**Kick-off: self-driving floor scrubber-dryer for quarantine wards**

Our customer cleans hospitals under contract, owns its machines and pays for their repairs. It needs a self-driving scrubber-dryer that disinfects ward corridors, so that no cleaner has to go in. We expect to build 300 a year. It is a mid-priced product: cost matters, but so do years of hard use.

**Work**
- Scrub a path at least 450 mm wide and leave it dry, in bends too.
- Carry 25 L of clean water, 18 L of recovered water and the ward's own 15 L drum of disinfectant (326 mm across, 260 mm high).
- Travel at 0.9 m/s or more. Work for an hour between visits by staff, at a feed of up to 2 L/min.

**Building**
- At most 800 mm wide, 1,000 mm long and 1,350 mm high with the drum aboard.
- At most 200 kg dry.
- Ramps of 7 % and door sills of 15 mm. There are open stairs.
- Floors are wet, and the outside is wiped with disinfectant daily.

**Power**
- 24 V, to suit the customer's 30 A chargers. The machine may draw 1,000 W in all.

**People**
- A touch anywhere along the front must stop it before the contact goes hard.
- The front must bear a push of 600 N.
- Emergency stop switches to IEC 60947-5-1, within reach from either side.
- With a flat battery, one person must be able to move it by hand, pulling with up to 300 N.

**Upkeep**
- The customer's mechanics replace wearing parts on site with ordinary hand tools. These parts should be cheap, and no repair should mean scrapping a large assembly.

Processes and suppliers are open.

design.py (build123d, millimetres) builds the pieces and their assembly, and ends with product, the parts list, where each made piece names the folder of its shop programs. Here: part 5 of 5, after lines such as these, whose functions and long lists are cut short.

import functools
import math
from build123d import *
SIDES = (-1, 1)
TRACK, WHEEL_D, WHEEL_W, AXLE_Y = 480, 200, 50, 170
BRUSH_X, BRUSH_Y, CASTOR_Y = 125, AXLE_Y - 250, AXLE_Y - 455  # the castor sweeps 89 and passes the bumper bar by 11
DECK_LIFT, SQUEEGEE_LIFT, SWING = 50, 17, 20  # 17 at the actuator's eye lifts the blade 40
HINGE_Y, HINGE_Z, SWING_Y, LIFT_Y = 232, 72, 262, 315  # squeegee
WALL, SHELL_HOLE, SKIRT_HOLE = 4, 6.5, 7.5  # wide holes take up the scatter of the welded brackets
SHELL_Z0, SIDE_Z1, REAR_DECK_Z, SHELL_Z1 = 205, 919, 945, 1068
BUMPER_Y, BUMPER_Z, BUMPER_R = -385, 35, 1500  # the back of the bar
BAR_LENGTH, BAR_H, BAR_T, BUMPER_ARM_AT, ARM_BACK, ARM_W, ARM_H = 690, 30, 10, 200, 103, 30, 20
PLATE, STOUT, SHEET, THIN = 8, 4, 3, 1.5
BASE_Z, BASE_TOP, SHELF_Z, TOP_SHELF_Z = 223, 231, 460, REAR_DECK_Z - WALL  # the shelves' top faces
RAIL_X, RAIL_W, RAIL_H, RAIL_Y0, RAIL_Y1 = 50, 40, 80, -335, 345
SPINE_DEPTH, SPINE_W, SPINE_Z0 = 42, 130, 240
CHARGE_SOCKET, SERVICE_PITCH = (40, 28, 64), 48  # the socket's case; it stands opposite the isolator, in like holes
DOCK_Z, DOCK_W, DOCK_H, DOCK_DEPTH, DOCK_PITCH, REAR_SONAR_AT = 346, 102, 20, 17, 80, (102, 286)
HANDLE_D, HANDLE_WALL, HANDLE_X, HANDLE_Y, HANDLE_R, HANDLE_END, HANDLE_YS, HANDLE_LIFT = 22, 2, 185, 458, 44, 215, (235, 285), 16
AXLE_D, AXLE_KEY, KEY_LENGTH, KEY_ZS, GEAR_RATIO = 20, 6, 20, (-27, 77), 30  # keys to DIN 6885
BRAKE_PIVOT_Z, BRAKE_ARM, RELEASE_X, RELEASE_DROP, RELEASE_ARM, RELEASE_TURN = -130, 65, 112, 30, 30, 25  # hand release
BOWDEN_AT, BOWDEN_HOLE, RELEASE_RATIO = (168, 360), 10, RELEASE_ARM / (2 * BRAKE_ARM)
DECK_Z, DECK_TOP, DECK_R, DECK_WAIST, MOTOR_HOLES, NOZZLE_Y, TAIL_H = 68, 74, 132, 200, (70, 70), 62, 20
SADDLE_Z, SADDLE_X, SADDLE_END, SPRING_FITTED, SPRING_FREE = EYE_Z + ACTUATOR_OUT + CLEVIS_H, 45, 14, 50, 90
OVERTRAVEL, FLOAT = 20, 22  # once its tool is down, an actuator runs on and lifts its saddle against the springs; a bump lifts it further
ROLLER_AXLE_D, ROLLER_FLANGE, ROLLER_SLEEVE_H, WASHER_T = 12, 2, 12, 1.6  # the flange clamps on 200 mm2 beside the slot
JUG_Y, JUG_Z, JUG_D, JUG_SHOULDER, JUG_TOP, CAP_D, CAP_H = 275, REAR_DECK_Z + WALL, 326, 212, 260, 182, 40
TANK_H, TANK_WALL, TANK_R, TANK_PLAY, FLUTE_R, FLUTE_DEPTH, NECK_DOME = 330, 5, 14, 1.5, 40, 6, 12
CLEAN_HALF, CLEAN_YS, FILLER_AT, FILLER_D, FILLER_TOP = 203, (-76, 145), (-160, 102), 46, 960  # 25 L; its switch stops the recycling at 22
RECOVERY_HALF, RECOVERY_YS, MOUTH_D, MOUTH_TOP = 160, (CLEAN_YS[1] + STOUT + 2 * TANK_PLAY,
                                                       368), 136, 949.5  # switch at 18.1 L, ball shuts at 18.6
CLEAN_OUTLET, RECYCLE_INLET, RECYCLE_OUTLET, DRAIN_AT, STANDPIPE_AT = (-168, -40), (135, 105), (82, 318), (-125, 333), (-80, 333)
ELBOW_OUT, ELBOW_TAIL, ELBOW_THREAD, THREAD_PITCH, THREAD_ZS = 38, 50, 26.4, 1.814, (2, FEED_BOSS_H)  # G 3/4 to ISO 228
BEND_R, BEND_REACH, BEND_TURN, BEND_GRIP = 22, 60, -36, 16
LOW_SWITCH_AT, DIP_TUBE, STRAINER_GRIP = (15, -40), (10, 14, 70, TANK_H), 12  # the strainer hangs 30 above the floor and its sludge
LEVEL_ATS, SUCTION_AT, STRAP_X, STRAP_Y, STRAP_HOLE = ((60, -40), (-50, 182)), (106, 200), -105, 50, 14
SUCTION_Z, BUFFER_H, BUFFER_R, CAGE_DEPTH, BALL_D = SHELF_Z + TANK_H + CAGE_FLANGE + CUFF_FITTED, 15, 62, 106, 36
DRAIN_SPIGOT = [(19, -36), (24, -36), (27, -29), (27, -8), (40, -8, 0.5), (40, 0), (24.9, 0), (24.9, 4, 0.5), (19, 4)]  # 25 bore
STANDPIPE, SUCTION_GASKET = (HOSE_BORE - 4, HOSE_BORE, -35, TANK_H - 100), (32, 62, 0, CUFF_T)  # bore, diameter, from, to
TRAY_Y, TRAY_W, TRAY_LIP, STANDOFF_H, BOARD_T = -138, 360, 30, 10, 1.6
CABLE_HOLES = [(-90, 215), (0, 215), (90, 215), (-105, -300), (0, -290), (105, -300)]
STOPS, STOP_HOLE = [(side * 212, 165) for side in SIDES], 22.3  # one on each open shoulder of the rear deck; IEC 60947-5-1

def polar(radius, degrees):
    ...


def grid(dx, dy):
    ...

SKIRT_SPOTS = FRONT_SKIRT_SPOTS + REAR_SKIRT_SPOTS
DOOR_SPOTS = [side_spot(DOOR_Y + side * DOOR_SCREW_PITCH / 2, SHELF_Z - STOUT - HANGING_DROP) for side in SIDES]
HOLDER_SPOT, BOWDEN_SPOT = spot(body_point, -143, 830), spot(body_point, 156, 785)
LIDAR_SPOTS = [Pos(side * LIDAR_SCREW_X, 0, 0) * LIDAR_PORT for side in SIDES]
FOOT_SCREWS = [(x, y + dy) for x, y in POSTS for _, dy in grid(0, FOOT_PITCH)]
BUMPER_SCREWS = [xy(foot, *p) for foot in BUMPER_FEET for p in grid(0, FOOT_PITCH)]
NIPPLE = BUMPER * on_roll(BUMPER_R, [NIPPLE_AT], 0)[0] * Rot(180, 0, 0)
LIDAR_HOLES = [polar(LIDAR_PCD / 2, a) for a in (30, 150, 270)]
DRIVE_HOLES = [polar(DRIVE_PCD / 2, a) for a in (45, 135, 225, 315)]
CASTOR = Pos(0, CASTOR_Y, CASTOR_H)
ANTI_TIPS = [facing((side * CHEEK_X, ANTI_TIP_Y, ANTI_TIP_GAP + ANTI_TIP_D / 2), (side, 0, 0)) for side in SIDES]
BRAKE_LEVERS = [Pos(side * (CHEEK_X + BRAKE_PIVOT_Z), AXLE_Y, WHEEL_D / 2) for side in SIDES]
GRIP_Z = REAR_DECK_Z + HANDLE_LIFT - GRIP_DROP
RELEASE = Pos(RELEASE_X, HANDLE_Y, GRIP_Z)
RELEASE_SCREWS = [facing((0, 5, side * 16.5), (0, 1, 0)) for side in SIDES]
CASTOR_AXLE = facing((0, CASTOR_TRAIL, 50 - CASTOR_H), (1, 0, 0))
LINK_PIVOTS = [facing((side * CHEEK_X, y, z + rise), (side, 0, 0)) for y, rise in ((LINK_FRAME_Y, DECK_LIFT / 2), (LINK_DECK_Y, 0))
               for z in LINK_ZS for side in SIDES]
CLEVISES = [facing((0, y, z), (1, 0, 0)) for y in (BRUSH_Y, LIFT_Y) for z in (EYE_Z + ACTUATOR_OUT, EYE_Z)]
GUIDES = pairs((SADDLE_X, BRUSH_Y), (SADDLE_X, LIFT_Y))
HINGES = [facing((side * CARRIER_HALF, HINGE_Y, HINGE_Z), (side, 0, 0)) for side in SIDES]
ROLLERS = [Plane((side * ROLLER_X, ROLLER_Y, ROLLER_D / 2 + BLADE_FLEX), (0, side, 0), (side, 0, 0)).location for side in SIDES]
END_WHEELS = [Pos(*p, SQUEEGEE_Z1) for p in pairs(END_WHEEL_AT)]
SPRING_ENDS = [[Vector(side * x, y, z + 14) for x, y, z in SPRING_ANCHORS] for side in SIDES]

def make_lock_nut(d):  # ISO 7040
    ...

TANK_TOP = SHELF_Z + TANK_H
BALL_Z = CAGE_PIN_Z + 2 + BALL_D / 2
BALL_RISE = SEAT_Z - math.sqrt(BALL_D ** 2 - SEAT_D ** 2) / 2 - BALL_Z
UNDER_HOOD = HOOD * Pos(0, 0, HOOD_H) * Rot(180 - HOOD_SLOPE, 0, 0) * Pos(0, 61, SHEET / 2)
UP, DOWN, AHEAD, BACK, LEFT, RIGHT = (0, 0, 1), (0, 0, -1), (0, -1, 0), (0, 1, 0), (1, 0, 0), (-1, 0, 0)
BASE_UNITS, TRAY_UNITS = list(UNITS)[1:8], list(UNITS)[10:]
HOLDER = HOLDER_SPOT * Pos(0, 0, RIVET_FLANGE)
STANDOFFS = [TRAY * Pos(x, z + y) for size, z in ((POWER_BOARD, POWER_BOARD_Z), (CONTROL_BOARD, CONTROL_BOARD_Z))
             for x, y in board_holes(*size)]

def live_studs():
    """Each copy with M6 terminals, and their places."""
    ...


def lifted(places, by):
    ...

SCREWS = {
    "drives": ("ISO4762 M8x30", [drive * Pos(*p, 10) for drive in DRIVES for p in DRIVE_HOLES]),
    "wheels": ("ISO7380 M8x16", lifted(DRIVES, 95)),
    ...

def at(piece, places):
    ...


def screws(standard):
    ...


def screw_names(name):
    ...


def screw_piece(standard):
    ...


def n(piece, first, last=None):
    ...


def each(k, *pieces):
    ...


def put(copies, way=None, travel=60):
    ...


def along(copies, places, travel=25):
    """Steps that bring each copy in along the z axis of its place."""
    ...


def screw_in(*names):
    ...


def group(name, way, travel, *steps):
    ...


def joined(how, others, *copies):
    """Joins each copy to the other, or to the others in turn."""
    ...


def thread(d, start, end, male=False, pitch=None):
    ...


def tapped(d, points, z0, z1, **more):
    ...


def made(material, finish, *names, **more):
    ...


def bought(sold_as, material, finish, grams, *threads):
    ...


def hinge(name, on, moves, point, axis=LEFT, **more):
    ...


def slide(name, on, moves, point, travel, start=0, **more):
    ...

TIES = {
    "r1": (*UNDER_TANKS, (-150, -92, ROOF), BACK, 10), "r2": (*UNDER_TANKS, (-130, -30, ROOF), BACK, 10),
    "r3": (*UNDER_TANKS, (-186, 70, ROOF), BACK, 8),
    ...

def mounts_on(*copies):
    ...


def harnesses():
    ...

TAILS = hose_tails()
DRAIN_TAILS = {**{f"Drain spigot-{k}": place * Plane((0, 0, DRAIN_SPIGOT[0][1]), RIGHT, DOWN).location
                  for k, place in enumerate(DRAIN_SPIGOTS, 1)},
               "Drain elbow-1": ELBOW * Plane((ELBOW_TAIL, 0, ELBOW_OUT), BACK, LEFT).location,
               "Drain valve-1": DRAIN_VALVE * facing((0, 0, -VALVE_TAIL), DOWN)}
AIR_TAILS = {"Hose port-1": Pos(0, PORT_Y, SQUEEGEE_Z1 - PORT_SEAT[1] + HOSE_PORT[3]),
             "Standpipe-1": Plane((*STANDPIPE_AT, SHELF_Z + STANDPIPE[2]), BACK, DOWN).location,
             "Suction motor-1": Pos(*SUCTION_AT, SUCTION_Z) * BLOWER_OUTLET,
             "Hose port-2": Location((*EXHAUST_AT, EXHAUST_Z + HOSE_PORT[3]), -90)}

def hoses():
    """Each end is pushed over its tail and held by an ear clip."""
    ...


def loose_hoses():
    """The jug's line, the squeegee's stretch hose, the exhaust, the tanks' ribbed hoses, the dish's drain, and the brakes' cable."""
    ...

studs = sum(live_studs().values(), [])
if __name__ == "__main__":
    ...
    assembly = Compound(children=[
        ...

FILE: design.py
        *screws("ISO7380 M5x8"),  # Button screw M5x8
        *screws("ISO7380 M5x10"),  # Button screw M5x10
        *screws("ISO7380 M5x12"),  # Button screw M5x12
        *screws("ISO7380 M5x16"),  # Button screw M5x16
        *screws("ISO7380 M5x20"),  # Button screw M5x20
        *screws("ISO7380 M6x12"),  # Button screw M6x12
        *screws("ISO7380 M8x16"),  # Button screw M8x16
        *screws("ISO7380 M8x35"),  # Button screw M8x35
        *screws("ISO7380 M8x45"),  # Button screw M8x45
        *screws("ISO10642 M3x8"),  # Countersunk screw M3x8
        *at(make_lock_nut(5), lifted(LIDAR_SPOTS, SHEET + 0.1)),  # Lock nut M5
        *at(make_lock_nut(8), [p * Rot(180, 0, 0) for p in lifted(ROLLERS, -STOUT - WASHER_T)]),  # Lock nut M8
    ])

    MIDDLE = [(0, 0)]
    GEARMOTOR = "brushless motor 24 V 150 W 3000 rpm, planetary gearbox 30:1, spring brake 1 N m with hand release, encoder 1024 lines"
    BRUSH_MOTOR = "DC motor 24 V 150 W with gearbox 10:1, 270 rpm, sealed output"
    ACTUATOR = "electric linear actuator 24 V, 750 N, 10 mm/s, stroke 70, self-locking, settable end switches, IP65"
    CASTOR_UNIT, LIDAR = "stainless swivel castor 100 with sealed races, polyurethane wheel, 150 kg", "planar lidar 30 m, Ethernet with PoE, 8 W"
    BRUSH, DRUM = "disc brush 250, nylon tufts, steel pick-up plate", "wide-mouth drum 15 L with vented screw cap and dip tube"
    FILTERS, CHARGER = "three-stage water filter with inlet cock", "charging collector, two plates, 40 A, with blocking diode"
    STOP = "compact one-piece emergency stop switch M22, 2 NC, IP65"
    LINE_STRAINER = "line strainer G 3/4, mesh 0.15, with shut-off cock and flush cock"
    HAND_LEVER = "Bowden hand lever for 22 tube, with return spring"
    SERVICE_THREADS = [thread(4, (0, 0, z), (0, -10, z)) for _, z in grid(0, SERVICE_PITCH)]
    pieces = {
        **made("mild steel S235", "dark grey paint", "Base plate", "Rail", "Cheek", "Castor seat", "Hinge lug", "Saddle pillar",
               "Standing bracket", "Hanging bracket",
               "Head bracket", "Skirt bracket", "Cliff bracket", "Foot plate", "Post", "Nut plate", "Lower rib", "Upper rib",
               "Sensor spine", "Tank shelf", "Tank stop", "Top shelf", "Battery stop", "Driver hood"),
        **made("mild steel S235", "black paint", "Bumper bar", "Bumper arm"),

        **made("ABS", "#ececea plastic", "Front shell", "Front panel", "Left shell", "Right shell", "Rear cover", "Rear deck", "Head back",
               "Crown", "Tank lid", "Lid ring", "Filter door"),
        **made("ABS", "#2f2f33 plastic", "Skirt", "Rear skirt", "Nose insert"),
        **made("ABS", "#2a2326 plastic", "Top deck"),
        **made("rubber EPDM", "#15151c rubber", "Bumper strip", "Splash skirt", "Deck gasket", "Filler collar", "Mouth collar",
               "Cage gasket"),
        **made("rubber NR", "#8c2a24 rubber", "Front blade", "Rear blade"),
        **made("TPU", "#55565a rubber", "Tread"),
        **made("foam", "black foam", "Suction gasket"),
        **made("stainless steel 304", "stainless steel", "Handle", "Deck plate", "Deck lug", "Deck rim", "Splash band", "Link",
               "Clevis lug", "Saddle", "Stop sleeve", "Load spring",
               "Swing pin", "Swing plate", "Centring spring", "Front band", "Rear band", "Hose port", "Long strap", "Cross strap",
               "Battery strap", "Roller sleeve", "Cage ring"),
        **made("aluminium 6061-T6", "aluminium", "Head pillar", "Handle core", "Bearing housing", "Wheel hub", "Brush hub", "Carrier",
               "Squeegee body"),
        **made("aluminium 5052-H32", "aluminium", "Tray", "Camera bracket"),
        **made("aluminium 5052-H32", "#ececea paint", "Lidar bracket"),
        **made("steel C45", "zinc steel", "Axle"),
        **made("acetal (POM)", "grey plastic", "Support roller", "End wheel", "Anti tip wheel"),
        **made("HDPE", "#c9d3d8 plastic", "Clean tank", "Recovery tank", "Spigot", "Drain spigot", "Standpipe", "Float cage", "Dip tube"),
        **made("HDPE", "#2a5fb0 plastic", "Filler cap"),
        **made("FR4", "green", "Power board", "Control board"),
        **{screw_piece(kind): {"bought": kind, "finish": "stainless steel"} for kind, _ in SCREWS.values()},
        **{name: {"bought": kind, "finish": "stainless steel"} for name, kind in {
            "Clevis clip": "DIN6799 5", "Swing clip": "DIN6799 9", "Spring washer": "ISO7089 M10", "Lock nut M5": "ISO7040 M5",
            "Lock nut M8": "ISO7040 M8", "Roller washer": "ISO7089 M8"}.items()},
        **{f"Bearing {which} ring": {"bought": "BEARING 6204"} for which in ("outer", "inner")},  # sealed, 6204-2RS/C3
        "Magnet": {"bought": "MAGNET 12x4"},
        "Lid gasket": {"bought": "ORING 120x5", "material": "rubber EPDM", "finish": "black rubber"},
        "Drive pin": bought("full-length grooved pin 8 x 16, ISO 8740, A2", "stainless steel", "stainless steel", 6),
        "Stop pin": bought("full-length grooved pin 12 x 40, ISO 8740, A2", "stainless steel", "stainless steel", 35),
        "Cage pin": bought("full-length grooved pin 4 x 45, ISO 8740, A2", "stainless steel", "stainless steel", 4),
        "Tube saddle": bought("saddle washer 25 for 22 tube, M8", "aluminium", "aluminium", 8),
        "Deck spacer": bought("thick washer DIN 7349 M8, 21 x 4", "stainless steel", "stainless steel", 9),
        "Strap pad": bought("self-adhesive EPDM foam tape 25 x 6, 120 long", "foam", "black foam", 2),
        "Gearbox": bought(GEARMOTOR, "steel", "zinc steel", 1900, tapped(8, DRIVE_HOLES, -8, -18)),
        "Gearbox output": bought(GEARMOTOR, "steel", "steel", 500),
        "Drive motor": bought(GEARMOTOR, "steel", "black paint", 1150),
        "Drive rotor": bought(GEARMOTOR, "steel", "steel", 420),
        "Drive brake": bought(GEARMOTOR, "steel", "zinc steel", 310),
        "Brake lever": bought(GEARMOTOR, "steel", "zinc steel", 50),
        "Release body": bought(HAND_LEVER, "aluminium", "black paint", 60,
                               [thread(4, *[(p * Pos(0, 0, z)).position for z in (-5.5, -16)]) for p in RELEASE_SCREWS]),
        "Release lever": bought(HAND_LEVER, "aluminium", "aluminium", 30),
        "Release cap": bought("clamp cap of a hand lever, for 22 tube", "aluminium", "black paint", 10),
        "Anti tip screw": bought("shoulder screw 10 x 16, M8, ISO 7379, 12.9, zinc flake to ISO 10683", "steel", "zinc steel", 25,
                                 tapped(8, MIDDLE, 0, -13, male=True)),
        "Thumb screw": bought("flat knurled thumb screw M5 x 16, DIN 653", "stainless steel", "stainless steel", 12,
                              tapped(5, MIDDLE, 0, -16, male=True)),
        "End plug": bought("rubber stop 18 x 22, stud M8 x 8", "rubber", "black rubber", 11, tapped(8, MIDDLE, 0, 8, male=True)),
        "Ear clip": bought("one-ear hose clip 12", "stainless steel", "stainless steel", 2),
        "Drain hose clip": bought("one-ear hose clip 33", "stainless steel", "stainless steel", 10),
        "Air hose clip": bought("worm-drive hose clip 32-50, DIN 3017", "stainless steel", "stainless steel", 22),
        "Drive encoder": bought(GEARMOTOR, "PC", "black plastic", 40),
        "Shaft seal": bought("rotary shaft seal 25 x 47 x 7, type A, nbr", "rubber NBR", "black rubber", 14),
        "Circlip": bought("shaft circlip DIN 471 20 x 1.2, groove 19 x 1.3", "spring steel", "blackened steel", 1.3),
        "Axle key": bought("parallel key DIN6885 A 6 x 6 x 20", "steel C45", "steel", 5),
        "Brush key": bought("parallel key DIN6885 A 5 x 5 x 20", "stainless steel", "stainless steel", 4),
        "Wheel washer": bought("large washer DIN 440 M8, 28 x 3", "stainless steel", "stainless steel", 13),
        "Hub washer": bought("large washer DIN 9021 M6, 18 x 1.6", "stainless steel", "stainless steel", 3),
        "Castor plate": bought(CASTOR_UNIT, "stainless steel", "stainless steel", 295),
        "Castor fork": bought(CASTOR_UNIT, "stainless steel", "stainless steel", 304),
        "Castor wheel": bought(CASTOR_UNIT, "rubber", "dark grey", 198),
        "Pivot bush": bought("flanged polymer bush 10 x 12 x 9", "acetal (POM)", "dark grey plastic", 1),
        "Swing bush": bought("flanged polymer bush 12 x 14 x 12", "acetal (POM)", "dark grey plastic", 1),
        "Pivot screw": bought("shoulder screw 10 x 10, M8, ISO 7379, A2", "stainless steel", "stainless steel", 21,
                              tapped(8, MIDDLE, 0, -13, male=True)),
        "Guide screw": bought("shoulder screw 10 x 80, M8, ISO 7379, A2", "stainless steel", "stainless steel", 58,
                              tapped(8, MIDDLE, 0, -13, male=True)),
        "Brush motor": bought(BRUSH_MOTOR, "steel", "black paint", 4100),
        "Brush shaft": bought(BRUSH_MOTOR, "stainless steel", "stainless steel", 130, tapped(6, MIDDLE, 38.5, 55)),
        "Brush": bought(BRUSH, "PP", "#23232a plastic", 750),
        "Brush plate": bought(BRUSH, "steel", "zinc steel", 95),
        "Nozzle": bought("hose tail 8 on M6", "stainless steel", "stainless steel", 10, tapped(6, MIDDLE, 0, -6, male=True)),
        "Actuator": bought(ACTUATOR, "aluminium and zinc", "aluminium", 673),
        "Actuator rod": bought(ACTUATOR, "stainless steel", "chrome", 217),
        "Clevis pin": bought("headed clevis pin 6 with clip groove, grip 38", "stainless steel", "stainless steel", 10),
        "Spring anchor": bought("spring anchor post M4", "stainless steel", "stainless steel", 3, tapped(4, MIDDLE, 0, -7, male=True)),
        "Star knob": bought("star knob 40, M8 x 20", "PA6", "black plastic", 26, tapped(8, MIDDLE, 0, -20, male=True)),
        "Level switch": bought("float level switch with push-in seal", "PP", "white plastic", 25),
        "Short level switch": bought("float level switch with push-in seal, stem 43", "PP", "white plastic", 24),
        "Float ball": bought("hollow float ball 36, wall 4", "PP", "white plastic", 12),
        "Suction motor": bought("bypass suction motor 24 V 150 W, 8 kPa, with outlet horn 32", "steel", "zinc steel", 1400),
        "Buffer": bought("rubber buffer 15 x 15, M4, stud and tapped", "rubber", "black rubber", 7,
                         tapped(4, MIDDLE, 0, STOUT - 0.2, male=True), tapped(4, MIDDLE, -BUFFER_H, -8)),
        "Jug": bought(DRUM, "HDPE", "#ddd2c6 plastic", 750, tapped(CAP_D - 14, MIDDLE, JUG_TOP - CAP_H, JUG_TOP - 3, male=True, pitch=6)),
        "Jug cap": bought(DRUM, "PP", "#e2512d plastic", 150, tapped(CAP_D - 14, MIDDLE, -CAP_H, -3, pitch=6)),
        "Drain valve": bought("ball valve DN20 with hose tail 25 and spout", "PP", "grey plastic", 110),
        "Feed strainer": bought(LINE_STRAINER, "PP", "black plastic", 80, tapped(ELBOW_THREAD, MIDDLE, *THREAD_ZS, pitch=THREAD_PITCH)),
        "Strainer bowl": bought(LINE_STRAINER, "PP", "#4f86c6 plastic", 55),
        "Drain elbow": bought("elbow G 3/4 with hose tail 25", "PP", "grey plastic", 28,
                              tapped(ELBOW_THREAD, MIDDLE, THREAD_ZS[0] + 1, THREAD_ZS[1], male=True, pitch=THREAD_PITCH)),
        "Drain holder": bought("snap-in pipe clip 36", "PP", "black plastic", 7),
        "Rivet nut": bought("blind rivet nut M5, large flange", "aluminium", "aluminium", 1, tapped(5, MIDDLE, -WALL - 2, -12)),
        "Strainer": bought("push-on suction strainer 50, mesh 0.5, for 14 tube", "PP", "white plastic", 22),
        "Inlet bend": bought("push-fit bend 32, 90 degrees, socket and long spigot", "PP", "grey plastic", 18),
        "Debris basket": bought("push-on debris basket 76 x 120 with lid, mesh 2, riser for 32 tube", "PP", "white plastic", 60),
        "Float screen": bought("push-on float screen 58 x 100, mesh 0.3, for 45 tube", "PP", "white plastic", 35),
        "Exhaust filter": bought("washable pleated air filter 68 x 65, class M, push-on neck for 32 tube", "PP", "white plastic", 70),
        "Scupper": bought("flush drain fitting M12 with hose tail 8", "PP", "black plastic", 3, tapped(12, MIDDLE, 0, -14, male=True, pitch=1)),
        "Low level switch": bought("float level switch with push-in seal, stem 315", "PP", "white plastic", 45),
        "Pump": bought("self-priming diaphragm pump 24 V 20 W, 2 L/min", "PP", "black plastic", 520),
        "Filter bank": bought(FILTERS, "PP", "black plastic", 600),
        "Filter bowl": bought(FILTERS, "PP", "#4f86c6 plastic", 180),
        "Water valve": bought("solenoid valve 24 V 5 W, normally shut, two outlets", "PP", "black plastic", 170),
        "Dosing pump": bought("peristaltic pump 24 V 5 W", "PP", "#4f86c6 plastic", 120),
        "Inlet cock": bought("bulkhead cock M12 with hose tails 8", "PP", "#3a2a26 plastic", 16,
                             tapped(12, MIDDLE, 0, -14, male=True, pitch=1)),
        "Inlet nut": bought("panel nut M12 x 1", "PA6", "black plastic", 1, tapped(12, MIDDLE, 0, -5, pitch=1)),
        "Battery": bought("LiFePO4 battery 24 V 60 Ah with BMS protection, thermistor and charge gauge on CAN", "steel", "#27496d paint", 15000),
        "Main fuse": bought("MIDI fuse 50 A 32 V in its holder", "PA6", "black plastic", 70),
        "Fuse box": bought("sealed fuse box 32 V with minus bar and leads, fuses 30 A, 30 A and 10 A, IP67", "PA6", "black plastic", 150),
        "Terminal cap": bought("insulating cap for an M6 terminal", "rubber", "black rubber", 1),
        "Isolator": bought("battery isolator switch 100 A 48 V", "PA6", "red plastic", 160, SERVICE_THREADS),
        "Charging socket": bought("battery charging socket 50 A 48 V with cap, leads and NC interlock contact, IP67",
                                  "PA6", "black plastic", 110, SERVICE_THREADS),
        "Charging block": bought(CHARGER, "PA6", "black plastic", 140),
        "Charging plate": bought(CHARGER, "copper", "copper", 21),
        "Contactor": bought("DC contactor 100 A with mirror contact, coil 24 V 4 W", "PA6", "black plastic", 350),
        "Traction driver": bought("two-channel brushless motor driver 24 V, 2 x 20 A, CAN, brake outputs, safe torque off, IP65",
                                  "aluminium", "aluminium", 600),
        "Pressure switch": bought("air-wave pressure switch, 2 NC and a signal contact", "PA6", "grey plastic", 50),
        "Bumper nipple": bought("hose tail 4 on M5", "stainless steel", "stainless steel", 3, tapped(5, MIDDLE, 0, -5, male=True)),
        **{f"{name} grommet": bought(f"rubber grommet 30 in 36, panel {t}", "rubber", "black rubber", 3 + t / 2)
           for name, t in (("Base", PLATE), ("Upper", STOUT))},
        "Bowden grommet": bought("rubber grommet 5 in 10, panel 4", "rubber", "black rubber", 1),
        "Retaining washer": bought("retaining washer for an M5 screw, 14 x 0.5", "rubber", "black rubber", 0.1),
        "Lidar bush": bought("snap-in cable bush for a 24 hole", "PA6", "black plastic", 1),
        "Tie mount": bought("self-adhesive cable tie mount 19 x 19", "PA6", "white plastic", 1),
        "Standoff": bought("hexagon standoff M3 x 10, male and female", "brass", "brass", 2, tapped(3, MIDDLE, 0, -6, male=True),
                           tapped(3, MIDDLE, STANDOFF_H, STANDOFF_H - 6)),
        "Computer": bought("fanless computer 12 V 45 W with PoE port", "aluminium", "dark grey paint", 1400),
        "Router": bought("cellular router 12 V 6 W with inner aerials", "ABS", "black plastic", 220),
        "Converter": bought("DC-DC converter 24 V to 12 V, 100 W, protected", "aluminium", "aluminium", 280),
        "Safety relay": bought("safety relay 24 V 2 W: two two-channel inputs, reset, feedback loop, three outputs",
                               "PA6", "yellow plastic", 210),
        "Docking camera": bought("infrared docking camera, USB, 2 W", "aluminium", "black plastic", 50,
                                 tapped(3, grid(DOCK_PITCH, 0), -DOCK_DEPTH, 8 - DOCK_DEPTH)),
        "Floor scanner": bought("time-of-flight cliff scanner, optics 30 degrees down and 100 wide, USB, 2 W", "aluminium", "black plastic", 90,
                                 tapped(3, grid(80, 0), -SPINE_DEPTH, 8 - SPINE_DEPTH)),
        "Depth camera": bought("depth camera, USB, 3 W", "aluminium", "black plastic", 160,
                               tapped(3, grid(80, 0), -SPINE_DEPTH, 8 - SPINE_DEPTH)),
        "Sonar": bought("twin ultrasonic sensor 5 V", "ABS", "black plastic", 30, tapped(3, grid(36, 0), -SPINE_DEPTH, 8 - SPINE_DEPTH)),
        "Nose sonar": bought("sealed ultrasonic sensor 5 V", "ABS", "black plastic", 25),
        "Speaker": bought("boxed speaker 8 ohm 3 W", "ABS", "black plastic", 60),
        "Cliff sensor": bought("infrared distance sensor 5 V", "ABS", "black plastic", 15, tapped(3, grid(28, 0), 0, -8)),
        "Head camera": bought("camera module, USB, 1 W", "aluminium", "black plastic", 40, tapped(3, grid(28, 0), 0, 8)),
        "Lidar base": bought(LIDAR, "aluminium", "aluminium", 230, tapped(3, LIDAR_HOLES, 0, 7)),
        "Lidar window": bought(LIDAR, "PC", "#1b1d2e plastic", 420),
        "Lidar cap": bought(LIDAR, "aluminium", "aluminium", 180),
        "Beacon": bought("LED dome beacon lamp 24 V 2 W, amber, M22, screw terminals", "PC", "#ffb340 plastic", 60,
                         tapped(22, MIDDLE, 0, -14, male=True, pitch=1.5)),
        "Touch screen": bought("touch screen 7 inch, HDMI and USB, 4 W", "ABS", "black plastic", 420),
        "Reset button": bought("push button 22 mm, 1 NO", "PA6", "black plastic", 25, tapped(22, MIDDLE, 0, -18, male=True, pitch=1.5)),
        "Stop button": bought(STOP, "PA6", "yellow plastic", 42, tapped(22, MIDDLE, 0, -14, male=True, pitch=1.5)),
        "Stop head": bought(STOP, "PA6", "red plastic", 14),
        "Panel nut": bought("panel nut M22 x 1.5", "PA6", "grey plastic", 3, tapped(22, MIDDLE, 0, -5, pitch=1.5)),
    }

    HANDS = (("right", 1, RIGHT), ("left", 2, LEFT))
    LINK_NAMES = [f"{level} {hand} link" for level in ("lower", "upper") for hand, *_ in HANDS]
    bodies = {
        "frame": ["Base plate-1"],
        "castor fork": ["Castor fork-1"],
        "castor wheel": ["Castor wheel-1"],
        **{name: [f"Link-{k}", f"Pivot bush-{k}", f"Pivot bush-{k + 4}"] for k, name in enumerate(LINK_NAMES, 1)},
        "deck": ["Deck plate-1", *n("Clevis lug", 5, 6), *n("Pivot screw", 5, 8), "Clevis pin-2", "Clevis clip-2",
                 *screw_names("brush motors"), *screw_names("splash skirts"),
                 *[f"Ear clip-{k}" for k, tail in enumerate(TAILS, 1) if "Nozzle" in tail],
                 *[copy for k in (1, 2)
                   for copy in each(k, "Deck lug", "Deck rim", "Splash skirt", "Splash band", "Brush motor", "Nozzle")]],
        "carrier": ["Carrier-1", "Stop pin-1", *n("Swing bush", 1, 2), *n("Pivot screw", 9, 10), *n("Spring anchor", 1, 2), "Clevis pin-4",
                    "Clevis clip-4"],
        "squeegee": [*each(1, "Swing plate", "Swing pin", "Swing clip", "Squeegee body", "Front blade", "Front band", "Rear blade",
                           "Rear band", "Hose port"),
                     *n("Spring anchor", 3, 4), *n("Pivot screw", 11, 12), *n("Lock nut M8", 1, 2), *n("Star knob", 1, 2),
                     *n("Roller sleeve", 1, 2), *n("Roller washer", 1, 4), *screw_names("support rollers"),
                     *n("End plug", 1, 2), "Air hose clip-1", *screw_names("blades")],
        **{f"{hand} {piece.lower()}": [f"{piece}-{k}"]
           for piece in ("Support roller", "End wheel", "Anti tip wheel", "Brake lever", "Stop head")
           for hand, k, _ in HANDS},
        "release lever": ["Release lever-1"],
        "float": ["Float ball-1"],
    }
    joints = [
        hinge("castor swivel", "frame", "castor fork", CASTOR.position, UP),
        hinge("castor wheel", "castor fork", "castor wheel", (CASTOR * CASTOR_AXLE).position),
        *[hinge(name, "frame", name, pivot.position) for name, pivot in zip(LINK_NAMES, LINK_PIVOTS)],
        hinge("deck pivot", LINK_NAMES[0], "deck", LINK_PIVOTS[4].position),
        hinge("squeegee hinge", "frame", "carrier", (0, HINGE_Y, HINGE_Z)),
        hinge("squeegee swing", "carrier", "squeegee", (0, SWING_Y, HINGE_Z), UP, range=[-SWING, SWING]),
        hinge("brake release", "frame", "release lever", RELEASE.position - (0, 0, RELEASE_DROP), BACK, range=[0, RELEASE_TURN], holds_by="hand"),
        slide("float", "frame", "float", (*SUCTION_AT, TANK_TOP + BALL_Z), BALL_RISE, holds_by="load"),
        *[{**slide(f"{hand} stop button", "frame", f"{hand} stop head", (*STOPS[k - 1], REAR_DECK_Z + 8), 5), "axis": DOWN}
          for hand, k, _ in HANDS],
    ]
    loops = [{"between": [name, "deck"], "at": pivot.position, "axis": LEFT} for name, pivot in zip(LINK_NAMES[1:], LINK_PIVOTS[5:])]
    stops = [{"joint": "squeegee swing", "at": side * SWING, "between": ["Swing plate-1", "Stop pin-1"]} for side in SIDES]
    stops += [{"joint": "float", "at": z, "between": ["Float ball-1", other]}
              for z, other in ((0, "Cage pin-1"), (BALL_RISE, "Float cage-1"))]
    springs = [{"copy": f"Centring spring-{k}", "from": ["carrier", a], "to": ["squeegee", b]} for k, (a, b) in enumerate(SPRING_ENDS, 1)]
    drives = []
    couples = [{"follows": "left brake lever", "drive": "brake release", "ratio": RELEASE_RATIO, "cable": True},
               {"follows": "right brake lever", "drive": "left brake lever", "ratio": 1, "cable": True}]
    grommets = {"Tray-1": n("Upper grommet", 1, 4), "Base plate-1": n("Base grommet", 1, len(CABLE_HOLES)),
                "Top shelf-1": n("Upper grommet", 5, 6)}
    joins = [
        *joined("weld", "Base plate-1", *n("Rail", 1, 2), *n("Cheek", 1, 2), *n("Saddle pillar", 1, 4), *n("Standing bracket", 1, 8),
                *n("Skirt bracket", 1, len(SKIRT_SPOTS)), *n("Cliff bracket", 1, 2)),  # MAG
        *joined("weld", n("Rail", 1, 2), "Castor seat-1", "Castor seat-1", *n("Hinge lug", 1, 2)),
        *joined("weld", n("Post", 1, 4), *n("Foot plate", 1, 4), *n("Nut plate", 1, 4), *["Tank shelf-1"] * 4),
        *joined("weld", n("Post", 1, 2), *["Lower rib-1"] * 2, *["Upper rib-1"] * 2),
        *joined("weld", "Lower rib-1", "Sensor spine-1", *n("Standing bracket", 9, 10)),
        *joined("weld", "Upper rib-1", "Sensor spine-1", *n("Hanging bracket", 9, 10)),
        *joined("weld", "Tank shelf-1", *n("Tank stop", 1, 3), *n("Hanging bracket", 11, 12)),
        *joined("weld", "Top shelf-1", *n("Hanging bracket", 1, 8), *n("Nut plate", 5, 6)),
        *joined("weld", n("Bumper arm", 1, 2), *n("Foot plate", 5, 6), *["Bumper bar-1"] * 2),
        *joined("weld", "Deck plate-1", *n("Deck lug", 1, 2), *n("Deck rim", 1, 2), *n("Clevis lug", 5, 6)),  # TIG
        ["Swing pin-1", "Swing plate-1", "weld"],
        *joined("weld", "Clean tank-1", *n("Spigot", 1, 2), "Drain spigot-2"),  # spin and hot-gas welds
        *joined("weld", "Recovery tank-1", "Spigot-3", "Drain spigot-1", "Standpipe-1", "Dip tube-1"),
        ["Cage gasket-1", "Float cage-1", "press"],
        ["Inlet bend-1", "Standpipe-1", "press"], ["Inlet bend-2", "Inlet bend-1", "press"], ["Debris basket-1", "Inlet bend-2", "press"],
        ["Float screen-1", "Float cage-1", "press"], ["Exhaust filter-1", "Hose port-2", "press"],
        ["Strainer-1", "Dip tube-1", "press"], ["Low level switch-1", "Clean tank-1", "snap"], ["Drain valve-1", "Drain holder-1", "snap"],
        ["Rivet nut-1", "Right shell-1", "stake"], ["Bowden grommet-1", "Rear cover-1", "snap"],
        *[[f"{clip}-{k}", tail.split(".")[0], how]
          for clip, tips, how in (("Ear clip", TAILS, "crimp"), ("Drain hose clip", DRAIN_TAILS, "crimp"), ("Air hose clip", AIR_TAILS, "clamp"))
          for k, tail in enumerate(tips, 1)],
        *joined("clamp", "Handle-1", "Release body-1", "Release cap-1"),
        *joined("press", [copy for copy, places in live_studs().items() for _ in places], *n("Terminal cap", 1, len(studs))),
        ["Deck gasket-1", "Crown-1", "glue"], *joined("glue", "Rear deck-1", "Filler collar-1", "Mouth collar-1"),
        *joined("glue", "Tank shelf-1", *n("Nose sonar", 3, 4)),
        *joined("glue", "Bumper bar-1", "Bumper strip-1", "Bumper nipple-1"),  # airtight
        # Glue on a screw is thread locker, which its key undoes
        *joined("glue", n("Cheek", 1, 2), *n("Pivot screw", 1, 4), *n("Anti tip screw", 1, 2)),
        *joined("glue", n("Deck lug", 1, 2), *n("Pivot screw", 5, 8)),
        *joined("glue", "Carrier-1", *n("Pivot screw", 9, 10)), *joined("glue", "Squeegee body-1", *n("Pivot screw", 11, 12)),
        *joined("glue", n("Saddle pillar", 1, 4), *n("Guide screw", 1, 4)),
        *joined("glue", n("Nut plate", 5, 6) + n("Nut plate", 3, 4), *screw_names("handle")),
        *joined("glue", "Castor seat-1", *screw_names("castor")), *joined("glue", "Deck plate-1", *screw_names("brush motors")),
        ["Speaker-1", "Nose insert-1", "glue"], ["Touch screen-1", "Top deck-1", "glue"],
        *joined("glue", ["Squeegee body-1", "Base plate-1"], *n("Hose port", 1, 2)),
        *joined("glue", ["Suction motor-1", "Suction gasket-1"], *n("Suction gasket", 1, 2)),
        ["Lid ring-1", "Tank lid-1", "glue"],
        *joined("glue", [*n("Battery strap", 1, 2), *["Long strap-1"] * 2], *n("Strap pad", 1, 4)),
        # Bushes and seals come oversize, and have their fitted size here
        *joined("press", n("Link", 1, 4), *n("Pivot bush", 1, 8)),
        *joined("press", n("Hinge lug", 1, 2), *n("Pivot bush", 9, 10)),
        *joined("press", "Carrier-1", *n("Swing bush", 1, 2), "Stop pin-1"),
        *joined("glue", "Nose insert-1", *n("Nose sonar", 1, 2)),
        *joined("snap", ["Clean tank-1", "Recovery tank-1"], "Level switch-1", "Short level switch-1"),
        ["Cage pin-1", "Float cage-1", "press"],
        *[join for carrier, copies in grommets.items() for join in joined("snap", carrier, *copies)],
        *joined("glue", [carrier for carrier, *_ in TIES.values()], *n("Tie mount", 1, len(TIES))),
        *joined("snap", n("Clevis pin", 1, 4), *n("Clevis clip", 1, 4)),
        ["Swing clip-1", "Swing pin-1", "snap"], ["Lidar bush-1", "Top shelf-1", "snap"],
        # The deck carries lid and jug; the lid seals sideways, in the tank's neck
        ["Filler cap-1", "Clean tank-1", "rests"], ["Tank lid-1", "Rear deck-1", "rests"], ["Jug-1", "Tank lid-1", "rests"],
    ]
    drive_steps, brush_steps, lift_steps = [], [], []
    for hand, k, out in HANDS:
        wheel, rotor, brush, inward = f"{hand} wheel", f"{hand} rotor", f"{hand} brush", (-out[0], 0, 0)
        wheel_screw, hub_screw = screw_names("wheels")[k - 1], screw_names("brush hubs")[k - 1]
        flange_screws = screw_names("drives")[4 * k - 4:4 * k]
        inner, outer, keys = ([f"{piece}-{k}", f"{piece}-{k + 2}"] for piece in ("Bearing inner ring", "Bearing outer ring", "Axle key"))
        pins, magnets = n("Drive pin", 3 * k - 2, 3 * k), n("Magnet", 3 * k - 2, 3 * k)
        bodies[wheel] = [*each(k, "Axle", "Gearbox output", "Circlip", "Wheel hub", "Tread", "Wheel washer"), *inner, *keys, wheel_screw]
        bodies[rotor] = [f"Drive rotor-{k}"]
        bodies[brush] = [*each(k, "Brush shaft", "Brush key", "Brush hub", "Hub washer", "Brush", "Brush plate"), *pins, *magnets,
                         hub_screw]
        joints += [hinge(wheel, "frame", wheel, (out[0] * TRACK / 2, AXLE_Y, WHEEL_D / 2)),
                   hinge(rotor, "frame", rotor, (out[0] * 80, AXLE_Y, WHEEL_D / 2)),
                   hinge(f"{hand} anti tip wheel", "frame", f"{hand} anti tip wheel", ANTI_TIPS[k - 1].position),
                   hinge(f"{hand} brake lever", "frame", f"{hand} brake lever", BRAKE_LEVERS[k - 1].position, (0, 0, -out[0]),
                         range=[0, RELEASE_TURN * RELEASE_RATIO]),
                   hinge(brush, "deck", brush, (out[0] * BRUSH_X, BRUSH_Y, DECK_Z), UP),
                   *[hinge(f"{hand} {name}", "squeegee", f"{hand} {name}", places[k - 1].position, axis)
                     for name, places, axis in (("support roller", ROLLERS, LEFT), ("end wheel", END_WHEELS, UP))]]
        couples += [{"follows": rotor, "drive": wheel, "ratio": GEAR_RATIO, "between": each(k, "Drive rotor", "Gearbox output"),
                     "unit": True}]
        drives += [{"joint": wheel, "by": each(k, "Drive motor", "Drive rotor"), "rated": 12.9, "peak": 30, "speed": 600,
                    "brake": True},  # 0.477 N m x 30 x 0.9
                   {"joint": brush, "by": each(k, "Brush motor", "Brush shaft"), "rated": 4.8, "peak": 10, "speed": 1620}]
        joins += [*joined("press", f"Axle-{k}", *inner, *keys), *joined("press", f"Bearing housing-{k}", *outer, f"Shaft seal-{k}"),
                  [*each(k, "Circlip", "Axle"), "snap"],
                  [*each(k, "Tread", "Wheel hub"), "overmould"],  # on a blasted and primed rim
                  [*each(k, "Brush key", "Brush shaft"), "press"], *joined("press", f"Brush hub-{k}", *pins),
                  *joined("glue", f"Brush hub-{k}", *magnets), *joined("magnet", f"Brush plate-{k}", *magnets),
                  *joined("glue", f"Gearbox-{k}", *flange_screws),  # here and in the next line: thread locker
                  [wheel_screw, f"Axle-{k}", "glue"], [hub_screw, f"Brush shaft-{k}", "glue"]]
        drive_steps += [
            put(each(k, "Gearbox", "Gearbox output", "Drive motor", "Drive rotor", "Drive brake", "Brake lever", "Drive encoder"), DOWN, 160),
            *group(f"{hand} axle", out, 70, put(f"Bearing housing-{k}"), put([inner[1], outer[1]], out), put(f"Axle-{k}", out, 120),
                   put([inner[0], outer[0]], inward),
                   put(f"Circlip-{k}", inward), put(f"Shaft seal-{k}", out), put(keys, UP, 12)),
            put(flange_screws, out, 32),
            *group(wheel, out, 70, put(f"Wheel hub-{k}"), put(f"Tread-{k}", out)), put(f"Wheel washer-{k}", out), put(wheel_screw, out)]
        brush_steps += [
            put(each(k, "Brush motor", "Brush shaft"), UP), put(f"Brush key-{k}", LEFT, 12),
            *group(f"{hand} hub", DOWN, 50, put(f"Brush hub-{k}"), put(pins + magnets, DOWN, 25)),
            put(f"Hub washer-{k}", DOWN), put(hub_screw, DOWN), put(each(k, "Brush", "Brush plate"), DOWN)]
    strokes = {"deck lift": OVERTRAVEL + DECK_LIFT, "squeegee lift": OVERTRAVEL + SQUEEGEE_LIFT}  # as the end switches are set
    for k, (tool, carried) in enumerate((("deck", "deck"), ("squeegee", "carrier")), 1):
        saddle, case, ram, a, b = f"{tool} saddle", f"{tool} actuator", f"{tool} rod", 2 * k - 1, 2 * k
        top, eye = CLEVISES[a - 1].position, CLEVISES[b - 1].position
        bodies[saddle] = [f"Saddle-{k}", *n("Clevis lug", a, b), *n("Stop sleeve", a, b), f"Clevis pin-{a}", f"Clevis clip-{a}"]
        bodies[case], bodies[ram] = [f"Actuator-{k}"], [f"Actuator rod-{k}"]
        joints += [slide(f"{tool} float", "frame", saddle, (*GUIDES[a - 1], SADDLE_Z), FLOAT, -OVERTRAVEL,
                         after={f"{tool} lift": OVERTRAVEL}), hinge(case, saddle, case, top),
                   slide(f"{tool} lift", case, ram, eye + Vector(0, 0, 90), strokes[f"{tool} lift"], after={f"{tool} float": -OVERTRAVEL})]
        loops += [{"between": [ram, carried], "at": eye, "axis": LEFT}]
        stops += [{"joint": f"{tool} float", "at": -OVERTRAVEL, "between": [f"Saddle-{k}", f"Saddle pillar-{a}"]},
                  {"joint": f"{tool} float", "at": FLOAT, "between": each(a, "Stop sleeve", "Spring washer")}]
        springs += [{"copy": f"Load spring-{i}", "from": [saddle, [*GUIDES[i - 1], SADDLE_Z + PLATE]],
                     "to": ["frame", [*GUIDES[i - 1], SADDLE_Z + PLATE + SPRING_FITTED]]} for i in (a, b)]
        drives += [{"joint": f"{tool} lift", "by": each(k, "Actuator", "Actuator rod"), "rated": 750, "peak": 750, "speed": 10,
                    "brake": True}]  # its screw locks itself
        joins += joined("weld", f"Saddle-{k}", *n("Clevis lug", a, b))
        lift_steps += [
            *group(case, UP, 260, put(f"Saddle-{k}"), put(n("Clevis lug", a, b), DOWN), put(each(k, "Actuator", "Actuator rod"), DOWN),
                   put(f"Clevis pin-{a}", LEFT), put(f"Clevis clip-{a}", DOWN, 12)),
            put(f"Clevis pin-{b}", LEFT, 46), put(f"Clevis clip-{b}", DOWN, 12),
            *[put(n(piece, a, b), UP, 70) for piece in ("Stop sleeve", "Load spring", "Spring washer", "Guide screw")]]

    order = [
        put("Base plate-1"),
        put([*n("Rail", 1, 2), *n("Cheek", 1, 2), *n("Skirt bracket", 1, len(SKIRT_SPOTS)), *n("Cliff bracket", 1, 2)], DOWN),
        put(["Castor seat-1", *n("Hinge lug", 1, 2)], DOWN), put([*n("Saddle pillar", 1, 4), *n("Standing bracket", 1, 8)], UP),
        put(grommets["Base plate-1"], UP), put(mounts_on("Base plate-1"), DOWN),
        put(mounts_on("Rail-1", "Cliff bracket-1"), LEFT, 15), put(mounts_on("Rail-2", "Cliff bracket-2"), RIGHT, 15),
        put("Pivot bush-9", LEFT, 15), put("Pivot bush-10", RIGHT, 15),
        *group("squeegee arm", DOWN, 90, put("Swing plate-1"), put("Swing pin-1", UP),
               *group("carrier", UP, 60, put("Carrier-1"), put(["Swing bush-1", "Stop pin-1"], DOWN),
                      put(["Swing bush-2", *n("Spring anchor", 1, 2)], UP)),
               put("Swing clip-1", AHEAD, 30), put(n("Spring anchor", 3, 4), UP), put(n("Centring spring", 1, 2), UP),
               *[step for piece in ("Roller sleeve", "Support roller", "Roller washer") for step in along(n(piece, 1, 2), ROLLERS)],
               *screw_in("support rollers"), put("Roller washer-3", LEFT, 20), put("Lock nut M8-1", LEFT, 20),
               put("Roller washer-4", RIGHT, 20), put("Lock nut M8-2", RIGHT, 20)),
        *along(n("Pivot screw", 9, 10), HINGES),
        *group("brush deck", DOWN, 300, put("Deck plate-1"), put([*n("Deck lug", 1, 2), *n("Clevis lug", 5, 6)], UP),
               put(n("Deck rim", 1, 2), DOWN),
               put(n("Nozzle", 1, 2), UP), *brush_steps, *screw_in("brush motors"), put(n("Splash skirt", 1, 2), DOWN),
               put(n("Splash band", 1, 2), DOWN), *screw_in("splash skirts")),
        *[step for k, name in enumerate(LINK_NAMES, 1) for way in [SIDES[(k - 1) % 2]]
          for step in group(name, (way, 0, 0), 30, put(f"Link-{k}"), put([f"Pivot bush-{k}", f"Pivot bush-{k + 4}"], (-way, 0, 0), 15))],
        *along(n("Pivot screw", 1, 8), LINK_PIVOTS), *lift_steps, *drive_steps,
        *along(n("Anti tip wheel", 1, 2), ANTI_TIPS), *along(n("Anti tip screw", 1, 2), ANTI_TIPS, 32),
        put(each(1, "Castor plate", "Castor fork", "Castor wheel"), DOWN), *screw_in("castor"),
        *group("nose", AHEAD, 60, put("Nose insert-1"), put("Speaker-1", BACK), put(n("Nose sonar", 1, 2), AHEAD)), *screw_in("nose"),
        put(n("Cliff sensor", 1, 2), DOWN), *screw_in("cliff sensors"),
        *group("bumper", DOWN, 60, put("Bumper bar-1"), put(n("Bumper arm", 1, 2), BACK), put(n("Foot plate", 5, 6), UP),
               *along(["Bumper nipple-1"], [NIPPLE]), put("Bumper strip-1", AHEAD)),
        *[{"put": [screw], "path": [(0, 0, -30), (math.copysign(20, -x), 0, 0), (0, 0, -200)]}
          for screw, (x, _) in zip(screw_names("bumper"), BUMPER_SCREWS)],
        *group("squeegee", BACK, 90, put("Squeegee body-1"), put("Hose port-1", UP), put("Air hose clip-1", UP),
               put(n("End plug", 1, 2), DOWN), put("Front blade-1", AHEAD), put("Front band-1", AHEAD),
               put("Rear blade-1", BACK), put("Rear band-1", BACK), *screw_in("blades"), put(n("End wheel", 1, 2), UP),
               put(n("Pivot screw", 11, 12), UP)),
        put(n("Star knob", 1, 2), UP, 25),
        put(["Feed strainer-1", "Strainer bowl-1"], DOWN, 30), *screw_in("feed strainer"),
        put("Drain elbow-1", UP), put("Drain hose clip-3", AHEAD, 22),
        put([*each(1, "Contactor", "Main fuse", "Water valve", "Pressure switch"), *n("Pump", 1, 2)], UP, 160),
        put(["Filter bank-1", *n("Filter bowl", 1, 3)], UP, 160), *screw_in("base units"),
        put(n("Battery stop", 1, 2), UP), *screw_in("battery stops"), put("Battery-1", UP, 200),
        *[step for k in (1, 2)
          for step in group(f"battery strap {k}", UP, 220, put(f"Battery strap-{k}"), put(f"Strap pad-{k}", DOWN, 220))],
        *screw_in("battery"),
        *group("traction driver", UP, 220, put("Driver hood-1"), *along(["Traction driver-1"], [UNDER_HOOD]), *screw_in("traction driver")),
        *screw_in("driver hood"),
        *group("upright frame", UP, 260, put("Tank shelf-1"), put(["Post-1", "Post-3"], RIGHT), put(["Post-2", "Post-4"], LEFT),
               put(n("Foot plate", 1, 4), DOWN), put(n("Nut plate", 1, 4) + n("Tank stop", 1, 3), UP),
               put(["Lower rib-1", "Upper rib-1"], AHEAD), put("Sensor spine-1", BACK), put(n("Standing bracket", 9, 10), UP),
               put(n("Hanging bracket", 9, 12), DOWN),
               put([*mounts_on("Tank shelf-1"), "Fuse box-1"], DOWN), put(mounts_on("Sensor spine-1"), BACK),
               put(["Isolator-1", "Charging socket-1"], AHEAD, 40), put(["Charging block-1", *n("Charging plate", 1, 2)], BACK),
               put(["Docking camera-1", *n("Nose sonar", 3, 4)], BACK), *screw_in("isolator", "charging socket", "docking camera", "fuse box"),
               put(screw_names("charging block"), BACK),
               put(["Floor scanner-1", "Depth camera-1", *n("Sonar", 1, 2)], AHEAD), *screw_in("front sensors")),
        *[{"put": [screw], "path": [(0, 0, 62), (math.copysign(120, x), 0, 0)]}
          for screw, (x, _) in zip(screw_names("posts"), FOOT_SCREWS)],
        put("Hose port-2", UP), put("Exhaust filter-1", DOWN, 30),
        *group("clean tank", UP, 520, put("Clean tank-1"), put("Drain spigot-2", DOWN), put([*n("Spigot", 1, 2), "Level switch-1"], UP, 80),
               put("Low level switch-1", UP, TANK_H)),
        *group("recovery tank", UP, 520, put("Recovery tank-1"), put(["Drain spigot-1", "Standpipe-1"], DOWN, 320),
               put("Dip tube-1", UP, TANK_H), put(["Spigot-3", "Short level switch-1"], UP, 80),
               {"put": ["Strainer-1"], "path": [(0, 0, -STRAINER_GRIP - 3), (-RECYCLE_OUTLET[0], JUG_Y - RECYCLE_OUTLET[1], 0), (0, 0, 520)]},
               {"put": ["Cage ring-1"], "path": [(0, 0, -20), (-SUCTION_AT[0], JUG_Y - SUCTION_AT[1], 0), (0, 0, 520)]},
               *group("float valve", UP, 120, put("Float cage-1"), put("Cage gasket-1", DOWN, 120), put("Float ball-1", DOWN),
                      put("Cage pin-1", LEFT)),
               *screw_in("float cage"),
               {"put": ["Float screen-1"], "path": [(0, 0, -CAGE_DEPTH), (-SUCTION_AT[0], JUG_Y - SUCTION_AT[1], 0), (0, 0, 520)]},
               {"put": ["Inlet bend-1"], "path": [(0, 0, BEND_GRIP + 2), (*polar(BEND_REACH + BEND_R, BEND_TURN), 0), (0, 0, 320)]},
               {"put": ["Inlet bend-2"], "path": [(*polar(BEND_GRIP + 2, BEND_TURN), 0), (0, 0, 320)]}, put("Debris basket-1", UP, 320)),
        *group("long strap", UP, 350, put("Long strap-1"), put(n("Strap pad", 3, 4), DOWN, 350)), put("Cross strap-1", UP, 350),
        *screw_in("tanks"),
        *group("electronics", UP, 720, put("Tray-1"),
               put([*grommets["Tray-1"], *mounts_on("Tray-1"), *n("Standoff", 1, len(STANDOFFS)), *each(1, *TRAY_UNITS)], AHEAD),
               put(["Power board-1", "Control board-1"], AHEAD), *screw_in("tray units", "boards")),
        *screw_in("tray foot"),
        *group("top shelf", UP, 160, put("Top shelf-1"), put(n("Hanging bracket", 1, 8) + n("Nut plate", 5, 6), DOWN),
               put(grommets["Top shelf-1"], UP), put("Lidar bush-1", BACK, 10),
               put(n("Buffer", 1, 3) + mounts_on("Top shelf-1"), DOWN), put("Suction motor-1", DOWN),
               put("Suction gasket-1", DOWN), put("Suction gasket-2", DOWN),
               put([*n("Head pillar", 1, 4), "Dosing pump-1", "Camera bracket-1"], UP), put("Head camera-1", AHEAD),
               *screw_in("suction motor", "pillars", "head units", "head camera")),
        *screw_in("top shelf", "tray head"),
        *[{"put": [clip], "path": [tail.z_axis.direction * 60, (300 if tail.position.X > RAIL_X else -400, 0, 0)]}
          for clip, tail in zip(n("Ear clip", 1, len(TAILS) - 2), TAILS.values())],
        *along(n("Terminal cap", 1, len(studs)), studs, 10),
        *along(n("Air hose clip", 2, 4), list(AIR_TAILS.values())[1:], 18),
        {"put": n("Drain hose clip", 1, 2), "path": [(0, 0, -30), (-250, 0, 0)]},
        put("Front shell-1", AHEAD, 300),
        *group("lidar", AHEAD, 140, put("Lidar bracket-1"), put(each(1, "Lidar base", "Lidar window", "Lidar cap"), UP),
               *screw_in("lidar")),
        {"put": screw_names("lidar bracket"), "path": [(0, 150, 0), (400, 0, 0)]},
        *[{"put": [nut], "path": [(0, -10, 0), (side * 150, 0, 0)]} for nut, side in zip(n("Lock nut M5", 1, 2), SIDES)],
        *group("rear deck", UP, 200, put("Rear deck-1"), put(n("Stop button", 1, 2) + n("Stop head", 1, 2), UP),
               put(n("Panel nut", 3, 4), DOWN)),
        put(["Filler collar-1", "Mouth collar-1"], UP),
        put(n("Head bracket", 1, 4), UP), *screw_in("head brackets"), put("Head back-1", UP, 140), *screw_in("head back"),
        put("Crown-1", UP), put("Deck gasket-1", UP),
        *group("top deck", UP, 80, put("Top deck-1"), put(each(1, "Touch screen", "Beacon", "Reset button", "Inlet cock", "Scupper"), UP),
               put([*n("Panel nut", 1, 2), *n("Inlet nut", 1, 2)], DOWN), put(n("Ear clip", len(TAILS) - 1, len(TAILS)), DOWN)),
        *screw_in("top deck"),
        *group("rear cover", BACK, 60, put("Rear cover-1"), *along(["Bowden grommet-1"], [BOWDEN_SPOT])), put("Left shell-1", LEFT, 200),
        *group("right shell", RIGHT, 200, put("Right shell-1"), *along(["Rivet nut-1"], [HOLDER])), *screw_in("shells"),
        {"put": ["Rear skirt-1"], "path": [(0, 60, 0), (0, 0, 12), (0, 500, 0)]}, put("Skirt-1", AHEAD, 330),

        *screw_in("skirt"), put("Front panel-1", AHEAD), *screw_in("front panel"),
        *along(["Drain holder-1"], [HOLDER]), *screw_in("drain holder"), *along(["Drain valve-1"], [HOLDER], 40),
        *along(["Drain hose clip-4"], [DRAIN_TAILS["Drain valve-1"]], 22),
        *along(n("Retaining washer", 1, 2), DOOR_SPOTS), put("Filter door-1", LEFT), *along(n("Thumb screw", 1, 2), DOOR_SPOTS),
        put(n("Deck spacer", 1, 4), UP),
        put(n("Tube saddle", 1, 4), UP), *group("handle", UP, 40, put("Handle-1"), put(n("Handle core", 1, 2), AHEAD, 90),
                                                put(["Release body-1", "Release lever-1"], AHEAD), put("Release cap-1", BACK), *screw_in("release")),
        *screw_in("handle"),
        put("Filler cap-1", UP, 30), *group("lid", UP, 60, put("Tank lid-1"), put("Lid ring-1", DOWN), put("Lid gasket-1", DOWN)),
        put(["Jug-1", "Jug cap-1"], UP, 200),
    ]

    raised = {**strokes, "deck float": -OVERTRAVEL, "squeegee float": -OVERTRAVEL}
    lowered = dict.fromkeys(raised, 0)
    filled = {"Clean tank-1": (25, sum(CLEAN_YS) / 2, SHELF_Z + 150), "Recovery tank-1": (18, sum(RECOVERY_YS) / 2, SHELF_Z + 150),
              "Jug-1": (15, JUG_Y, JUG_Z + 105)}  # kg, and its middle
    product = {
        "name": "Self-driving scrubber-dryer with disinfectant jug",
        "yearly": 300,
        "pieces": pieces, "bodies": bodies, "joins": joins, "joints": joints, "loops": loops, "stops": stops, "springs": springs,
        "couples": couples, "drives": drives,
        "rolls": {"along": AHEAD, "wheels": [["right wheel", "Tread-1"], ["left wheel", "Tread-2"], ["castor wheel", "Castor wheel-1"]]},
        "order": order,
        # Rails
        #   +24V   battery, 50 A fuse, isolator; 44 A, in 16 mm2 as far as the fuse box. The charging plates feed it at the isolator,
        #          through their diode, and so does the charging socket, 30 A. A 10 A fuse in the box and AWG16 feed the power board's
        #          logic side, 3 A.
        #   VM     +24V behind the contactor, precharged through 220 ohm. A 30 A fuse and 6 mm2 each to the traction driver, 16 A,
        #          and to the power board, 25 A; there 15 A for each brush (7.9 A, 16 peak), 10 A suction, 5 A lifts, 4 A pumps
        #   VCONV  7.5 A fuse on the power board, to the converter; its +12V, 4.3 A, feeds computer and router
        #   VAUX   2 A fuse on the power board: safety relay, beacon, the traction driver's logic, and the control board (+5V, +3V3)
        # Drivers and inputs
        #   wheel motors, brakes, encoders               traction driver, by their own four cables; CAN in "Right base"
        #   battery's charge, current and temperature    control board, CAN in "Right base"
        #   right brush, feed pump, valve, both lifts    power board, "Right base"
        #   left brush, recycling pump                   power board, "Left base"
        #   suction motor, dosing pump, beacon           power board, "Upper"
        #   level switches, two high and one low         control board, "Upper"
        #   sonars, cliff sensors, bumper's signal       control board, "Front"; the rear sonars by "Right base" and "Left base"
        #   lidar, cameras, floor scanner, screen        computer, by Ethernet, USB and HDMI; the speaker by "Front"
        #   two stop buttons (2 NC each), reset button   safety relay, "Upper"
        #   bumper switch (2 NC)                         safety relay, "Front"
        # The safety relay drops the contactor and, apart from it, the traction driver's two enables: drives stop, brakes close, the valve
        # shuts. It takes no reset while the contactor's mirror contact is open.
        # A plug in the charging socket opens the contactor's coil circuit, so the robot can't drive off on its charger's lead.
        # The bumper's air, 21 mm and 9 at its ends, stops it from 0.1 m/s. It creeps at that speed backward, and while sonars,
        # floor scanner, depth camera or lidar find anything in its path within 0.8 m, or one of them is silent. The driver speeds up at 0.5 m/s2, which keeps the
        # castor down on a slope of 4.6 degrees, and slows at 0.8.
        # The lever on the handle opens both brakes without power, for as long as it is squeezed.
        "harnesses": harnesses() + hoses(),
        "cables": loose_hoses(),
        "show": [
            {"move": raised, "seconds": 1},
            {"light": True, "move": {**raised, "roll": 200}, "seconds": 1},
            {"move": lowered, "seconds": 1},
            {"move": {**lowered, "roll": 600, "right brush": 1080, "left brush": -1080, "squeegee swing": 15}, "seconds": 1.5,
             "steady": True},
            {"move": {**lowered, "roll": 1000, "right brush": 2160, "left brush": -2160, "squeegee swing": -15}, "seconds": 1.5,
             "steady": True},
        ],
        "tools": [{"on": copy, "at": [0, y, z], "payload_kg": kg} for copy, (kg, y, z) in filled.items()],
        "carries": [{"on": [copy], "newtons": 10 * kg} for copy, (kg, *_) in filled.items()],
        "spec": {"size": [700, 860, None], "grams": 170000, "volts": 24, "watts": 1000, "loads": [
            {"on": "Handle-1", "newtons": 300, "way": AHEAD, "at": [0, HANDLE_Y, GRIP_Z]},
            {"on": "Bumper bar-1", "newtons": 600, "way": BACK, "at": [0, BUMPER_Y - BAR_T, BUMPER_Z]}], "flows": [
            {"of": "water", "bar": 0.05, "in": [*FILLER_AT, FILLER_TOP - 25], "out": [*CLEAN_OUTLET, SHELF_Z + DRAIN_SPIGOT[0][1] + 2],
             "bore": 15},
            {"of": "air", "bar": 0.08, "in": [*STANDPIPE_AT, SHELF_Z + STANDPIPE[2] + 2], "out": [*SUCTION_AT, TANK_TOP + 4],
             "open": {"float": 0}, "shut": {"float": BALL_RISE}, "bore": 15}]},
    }
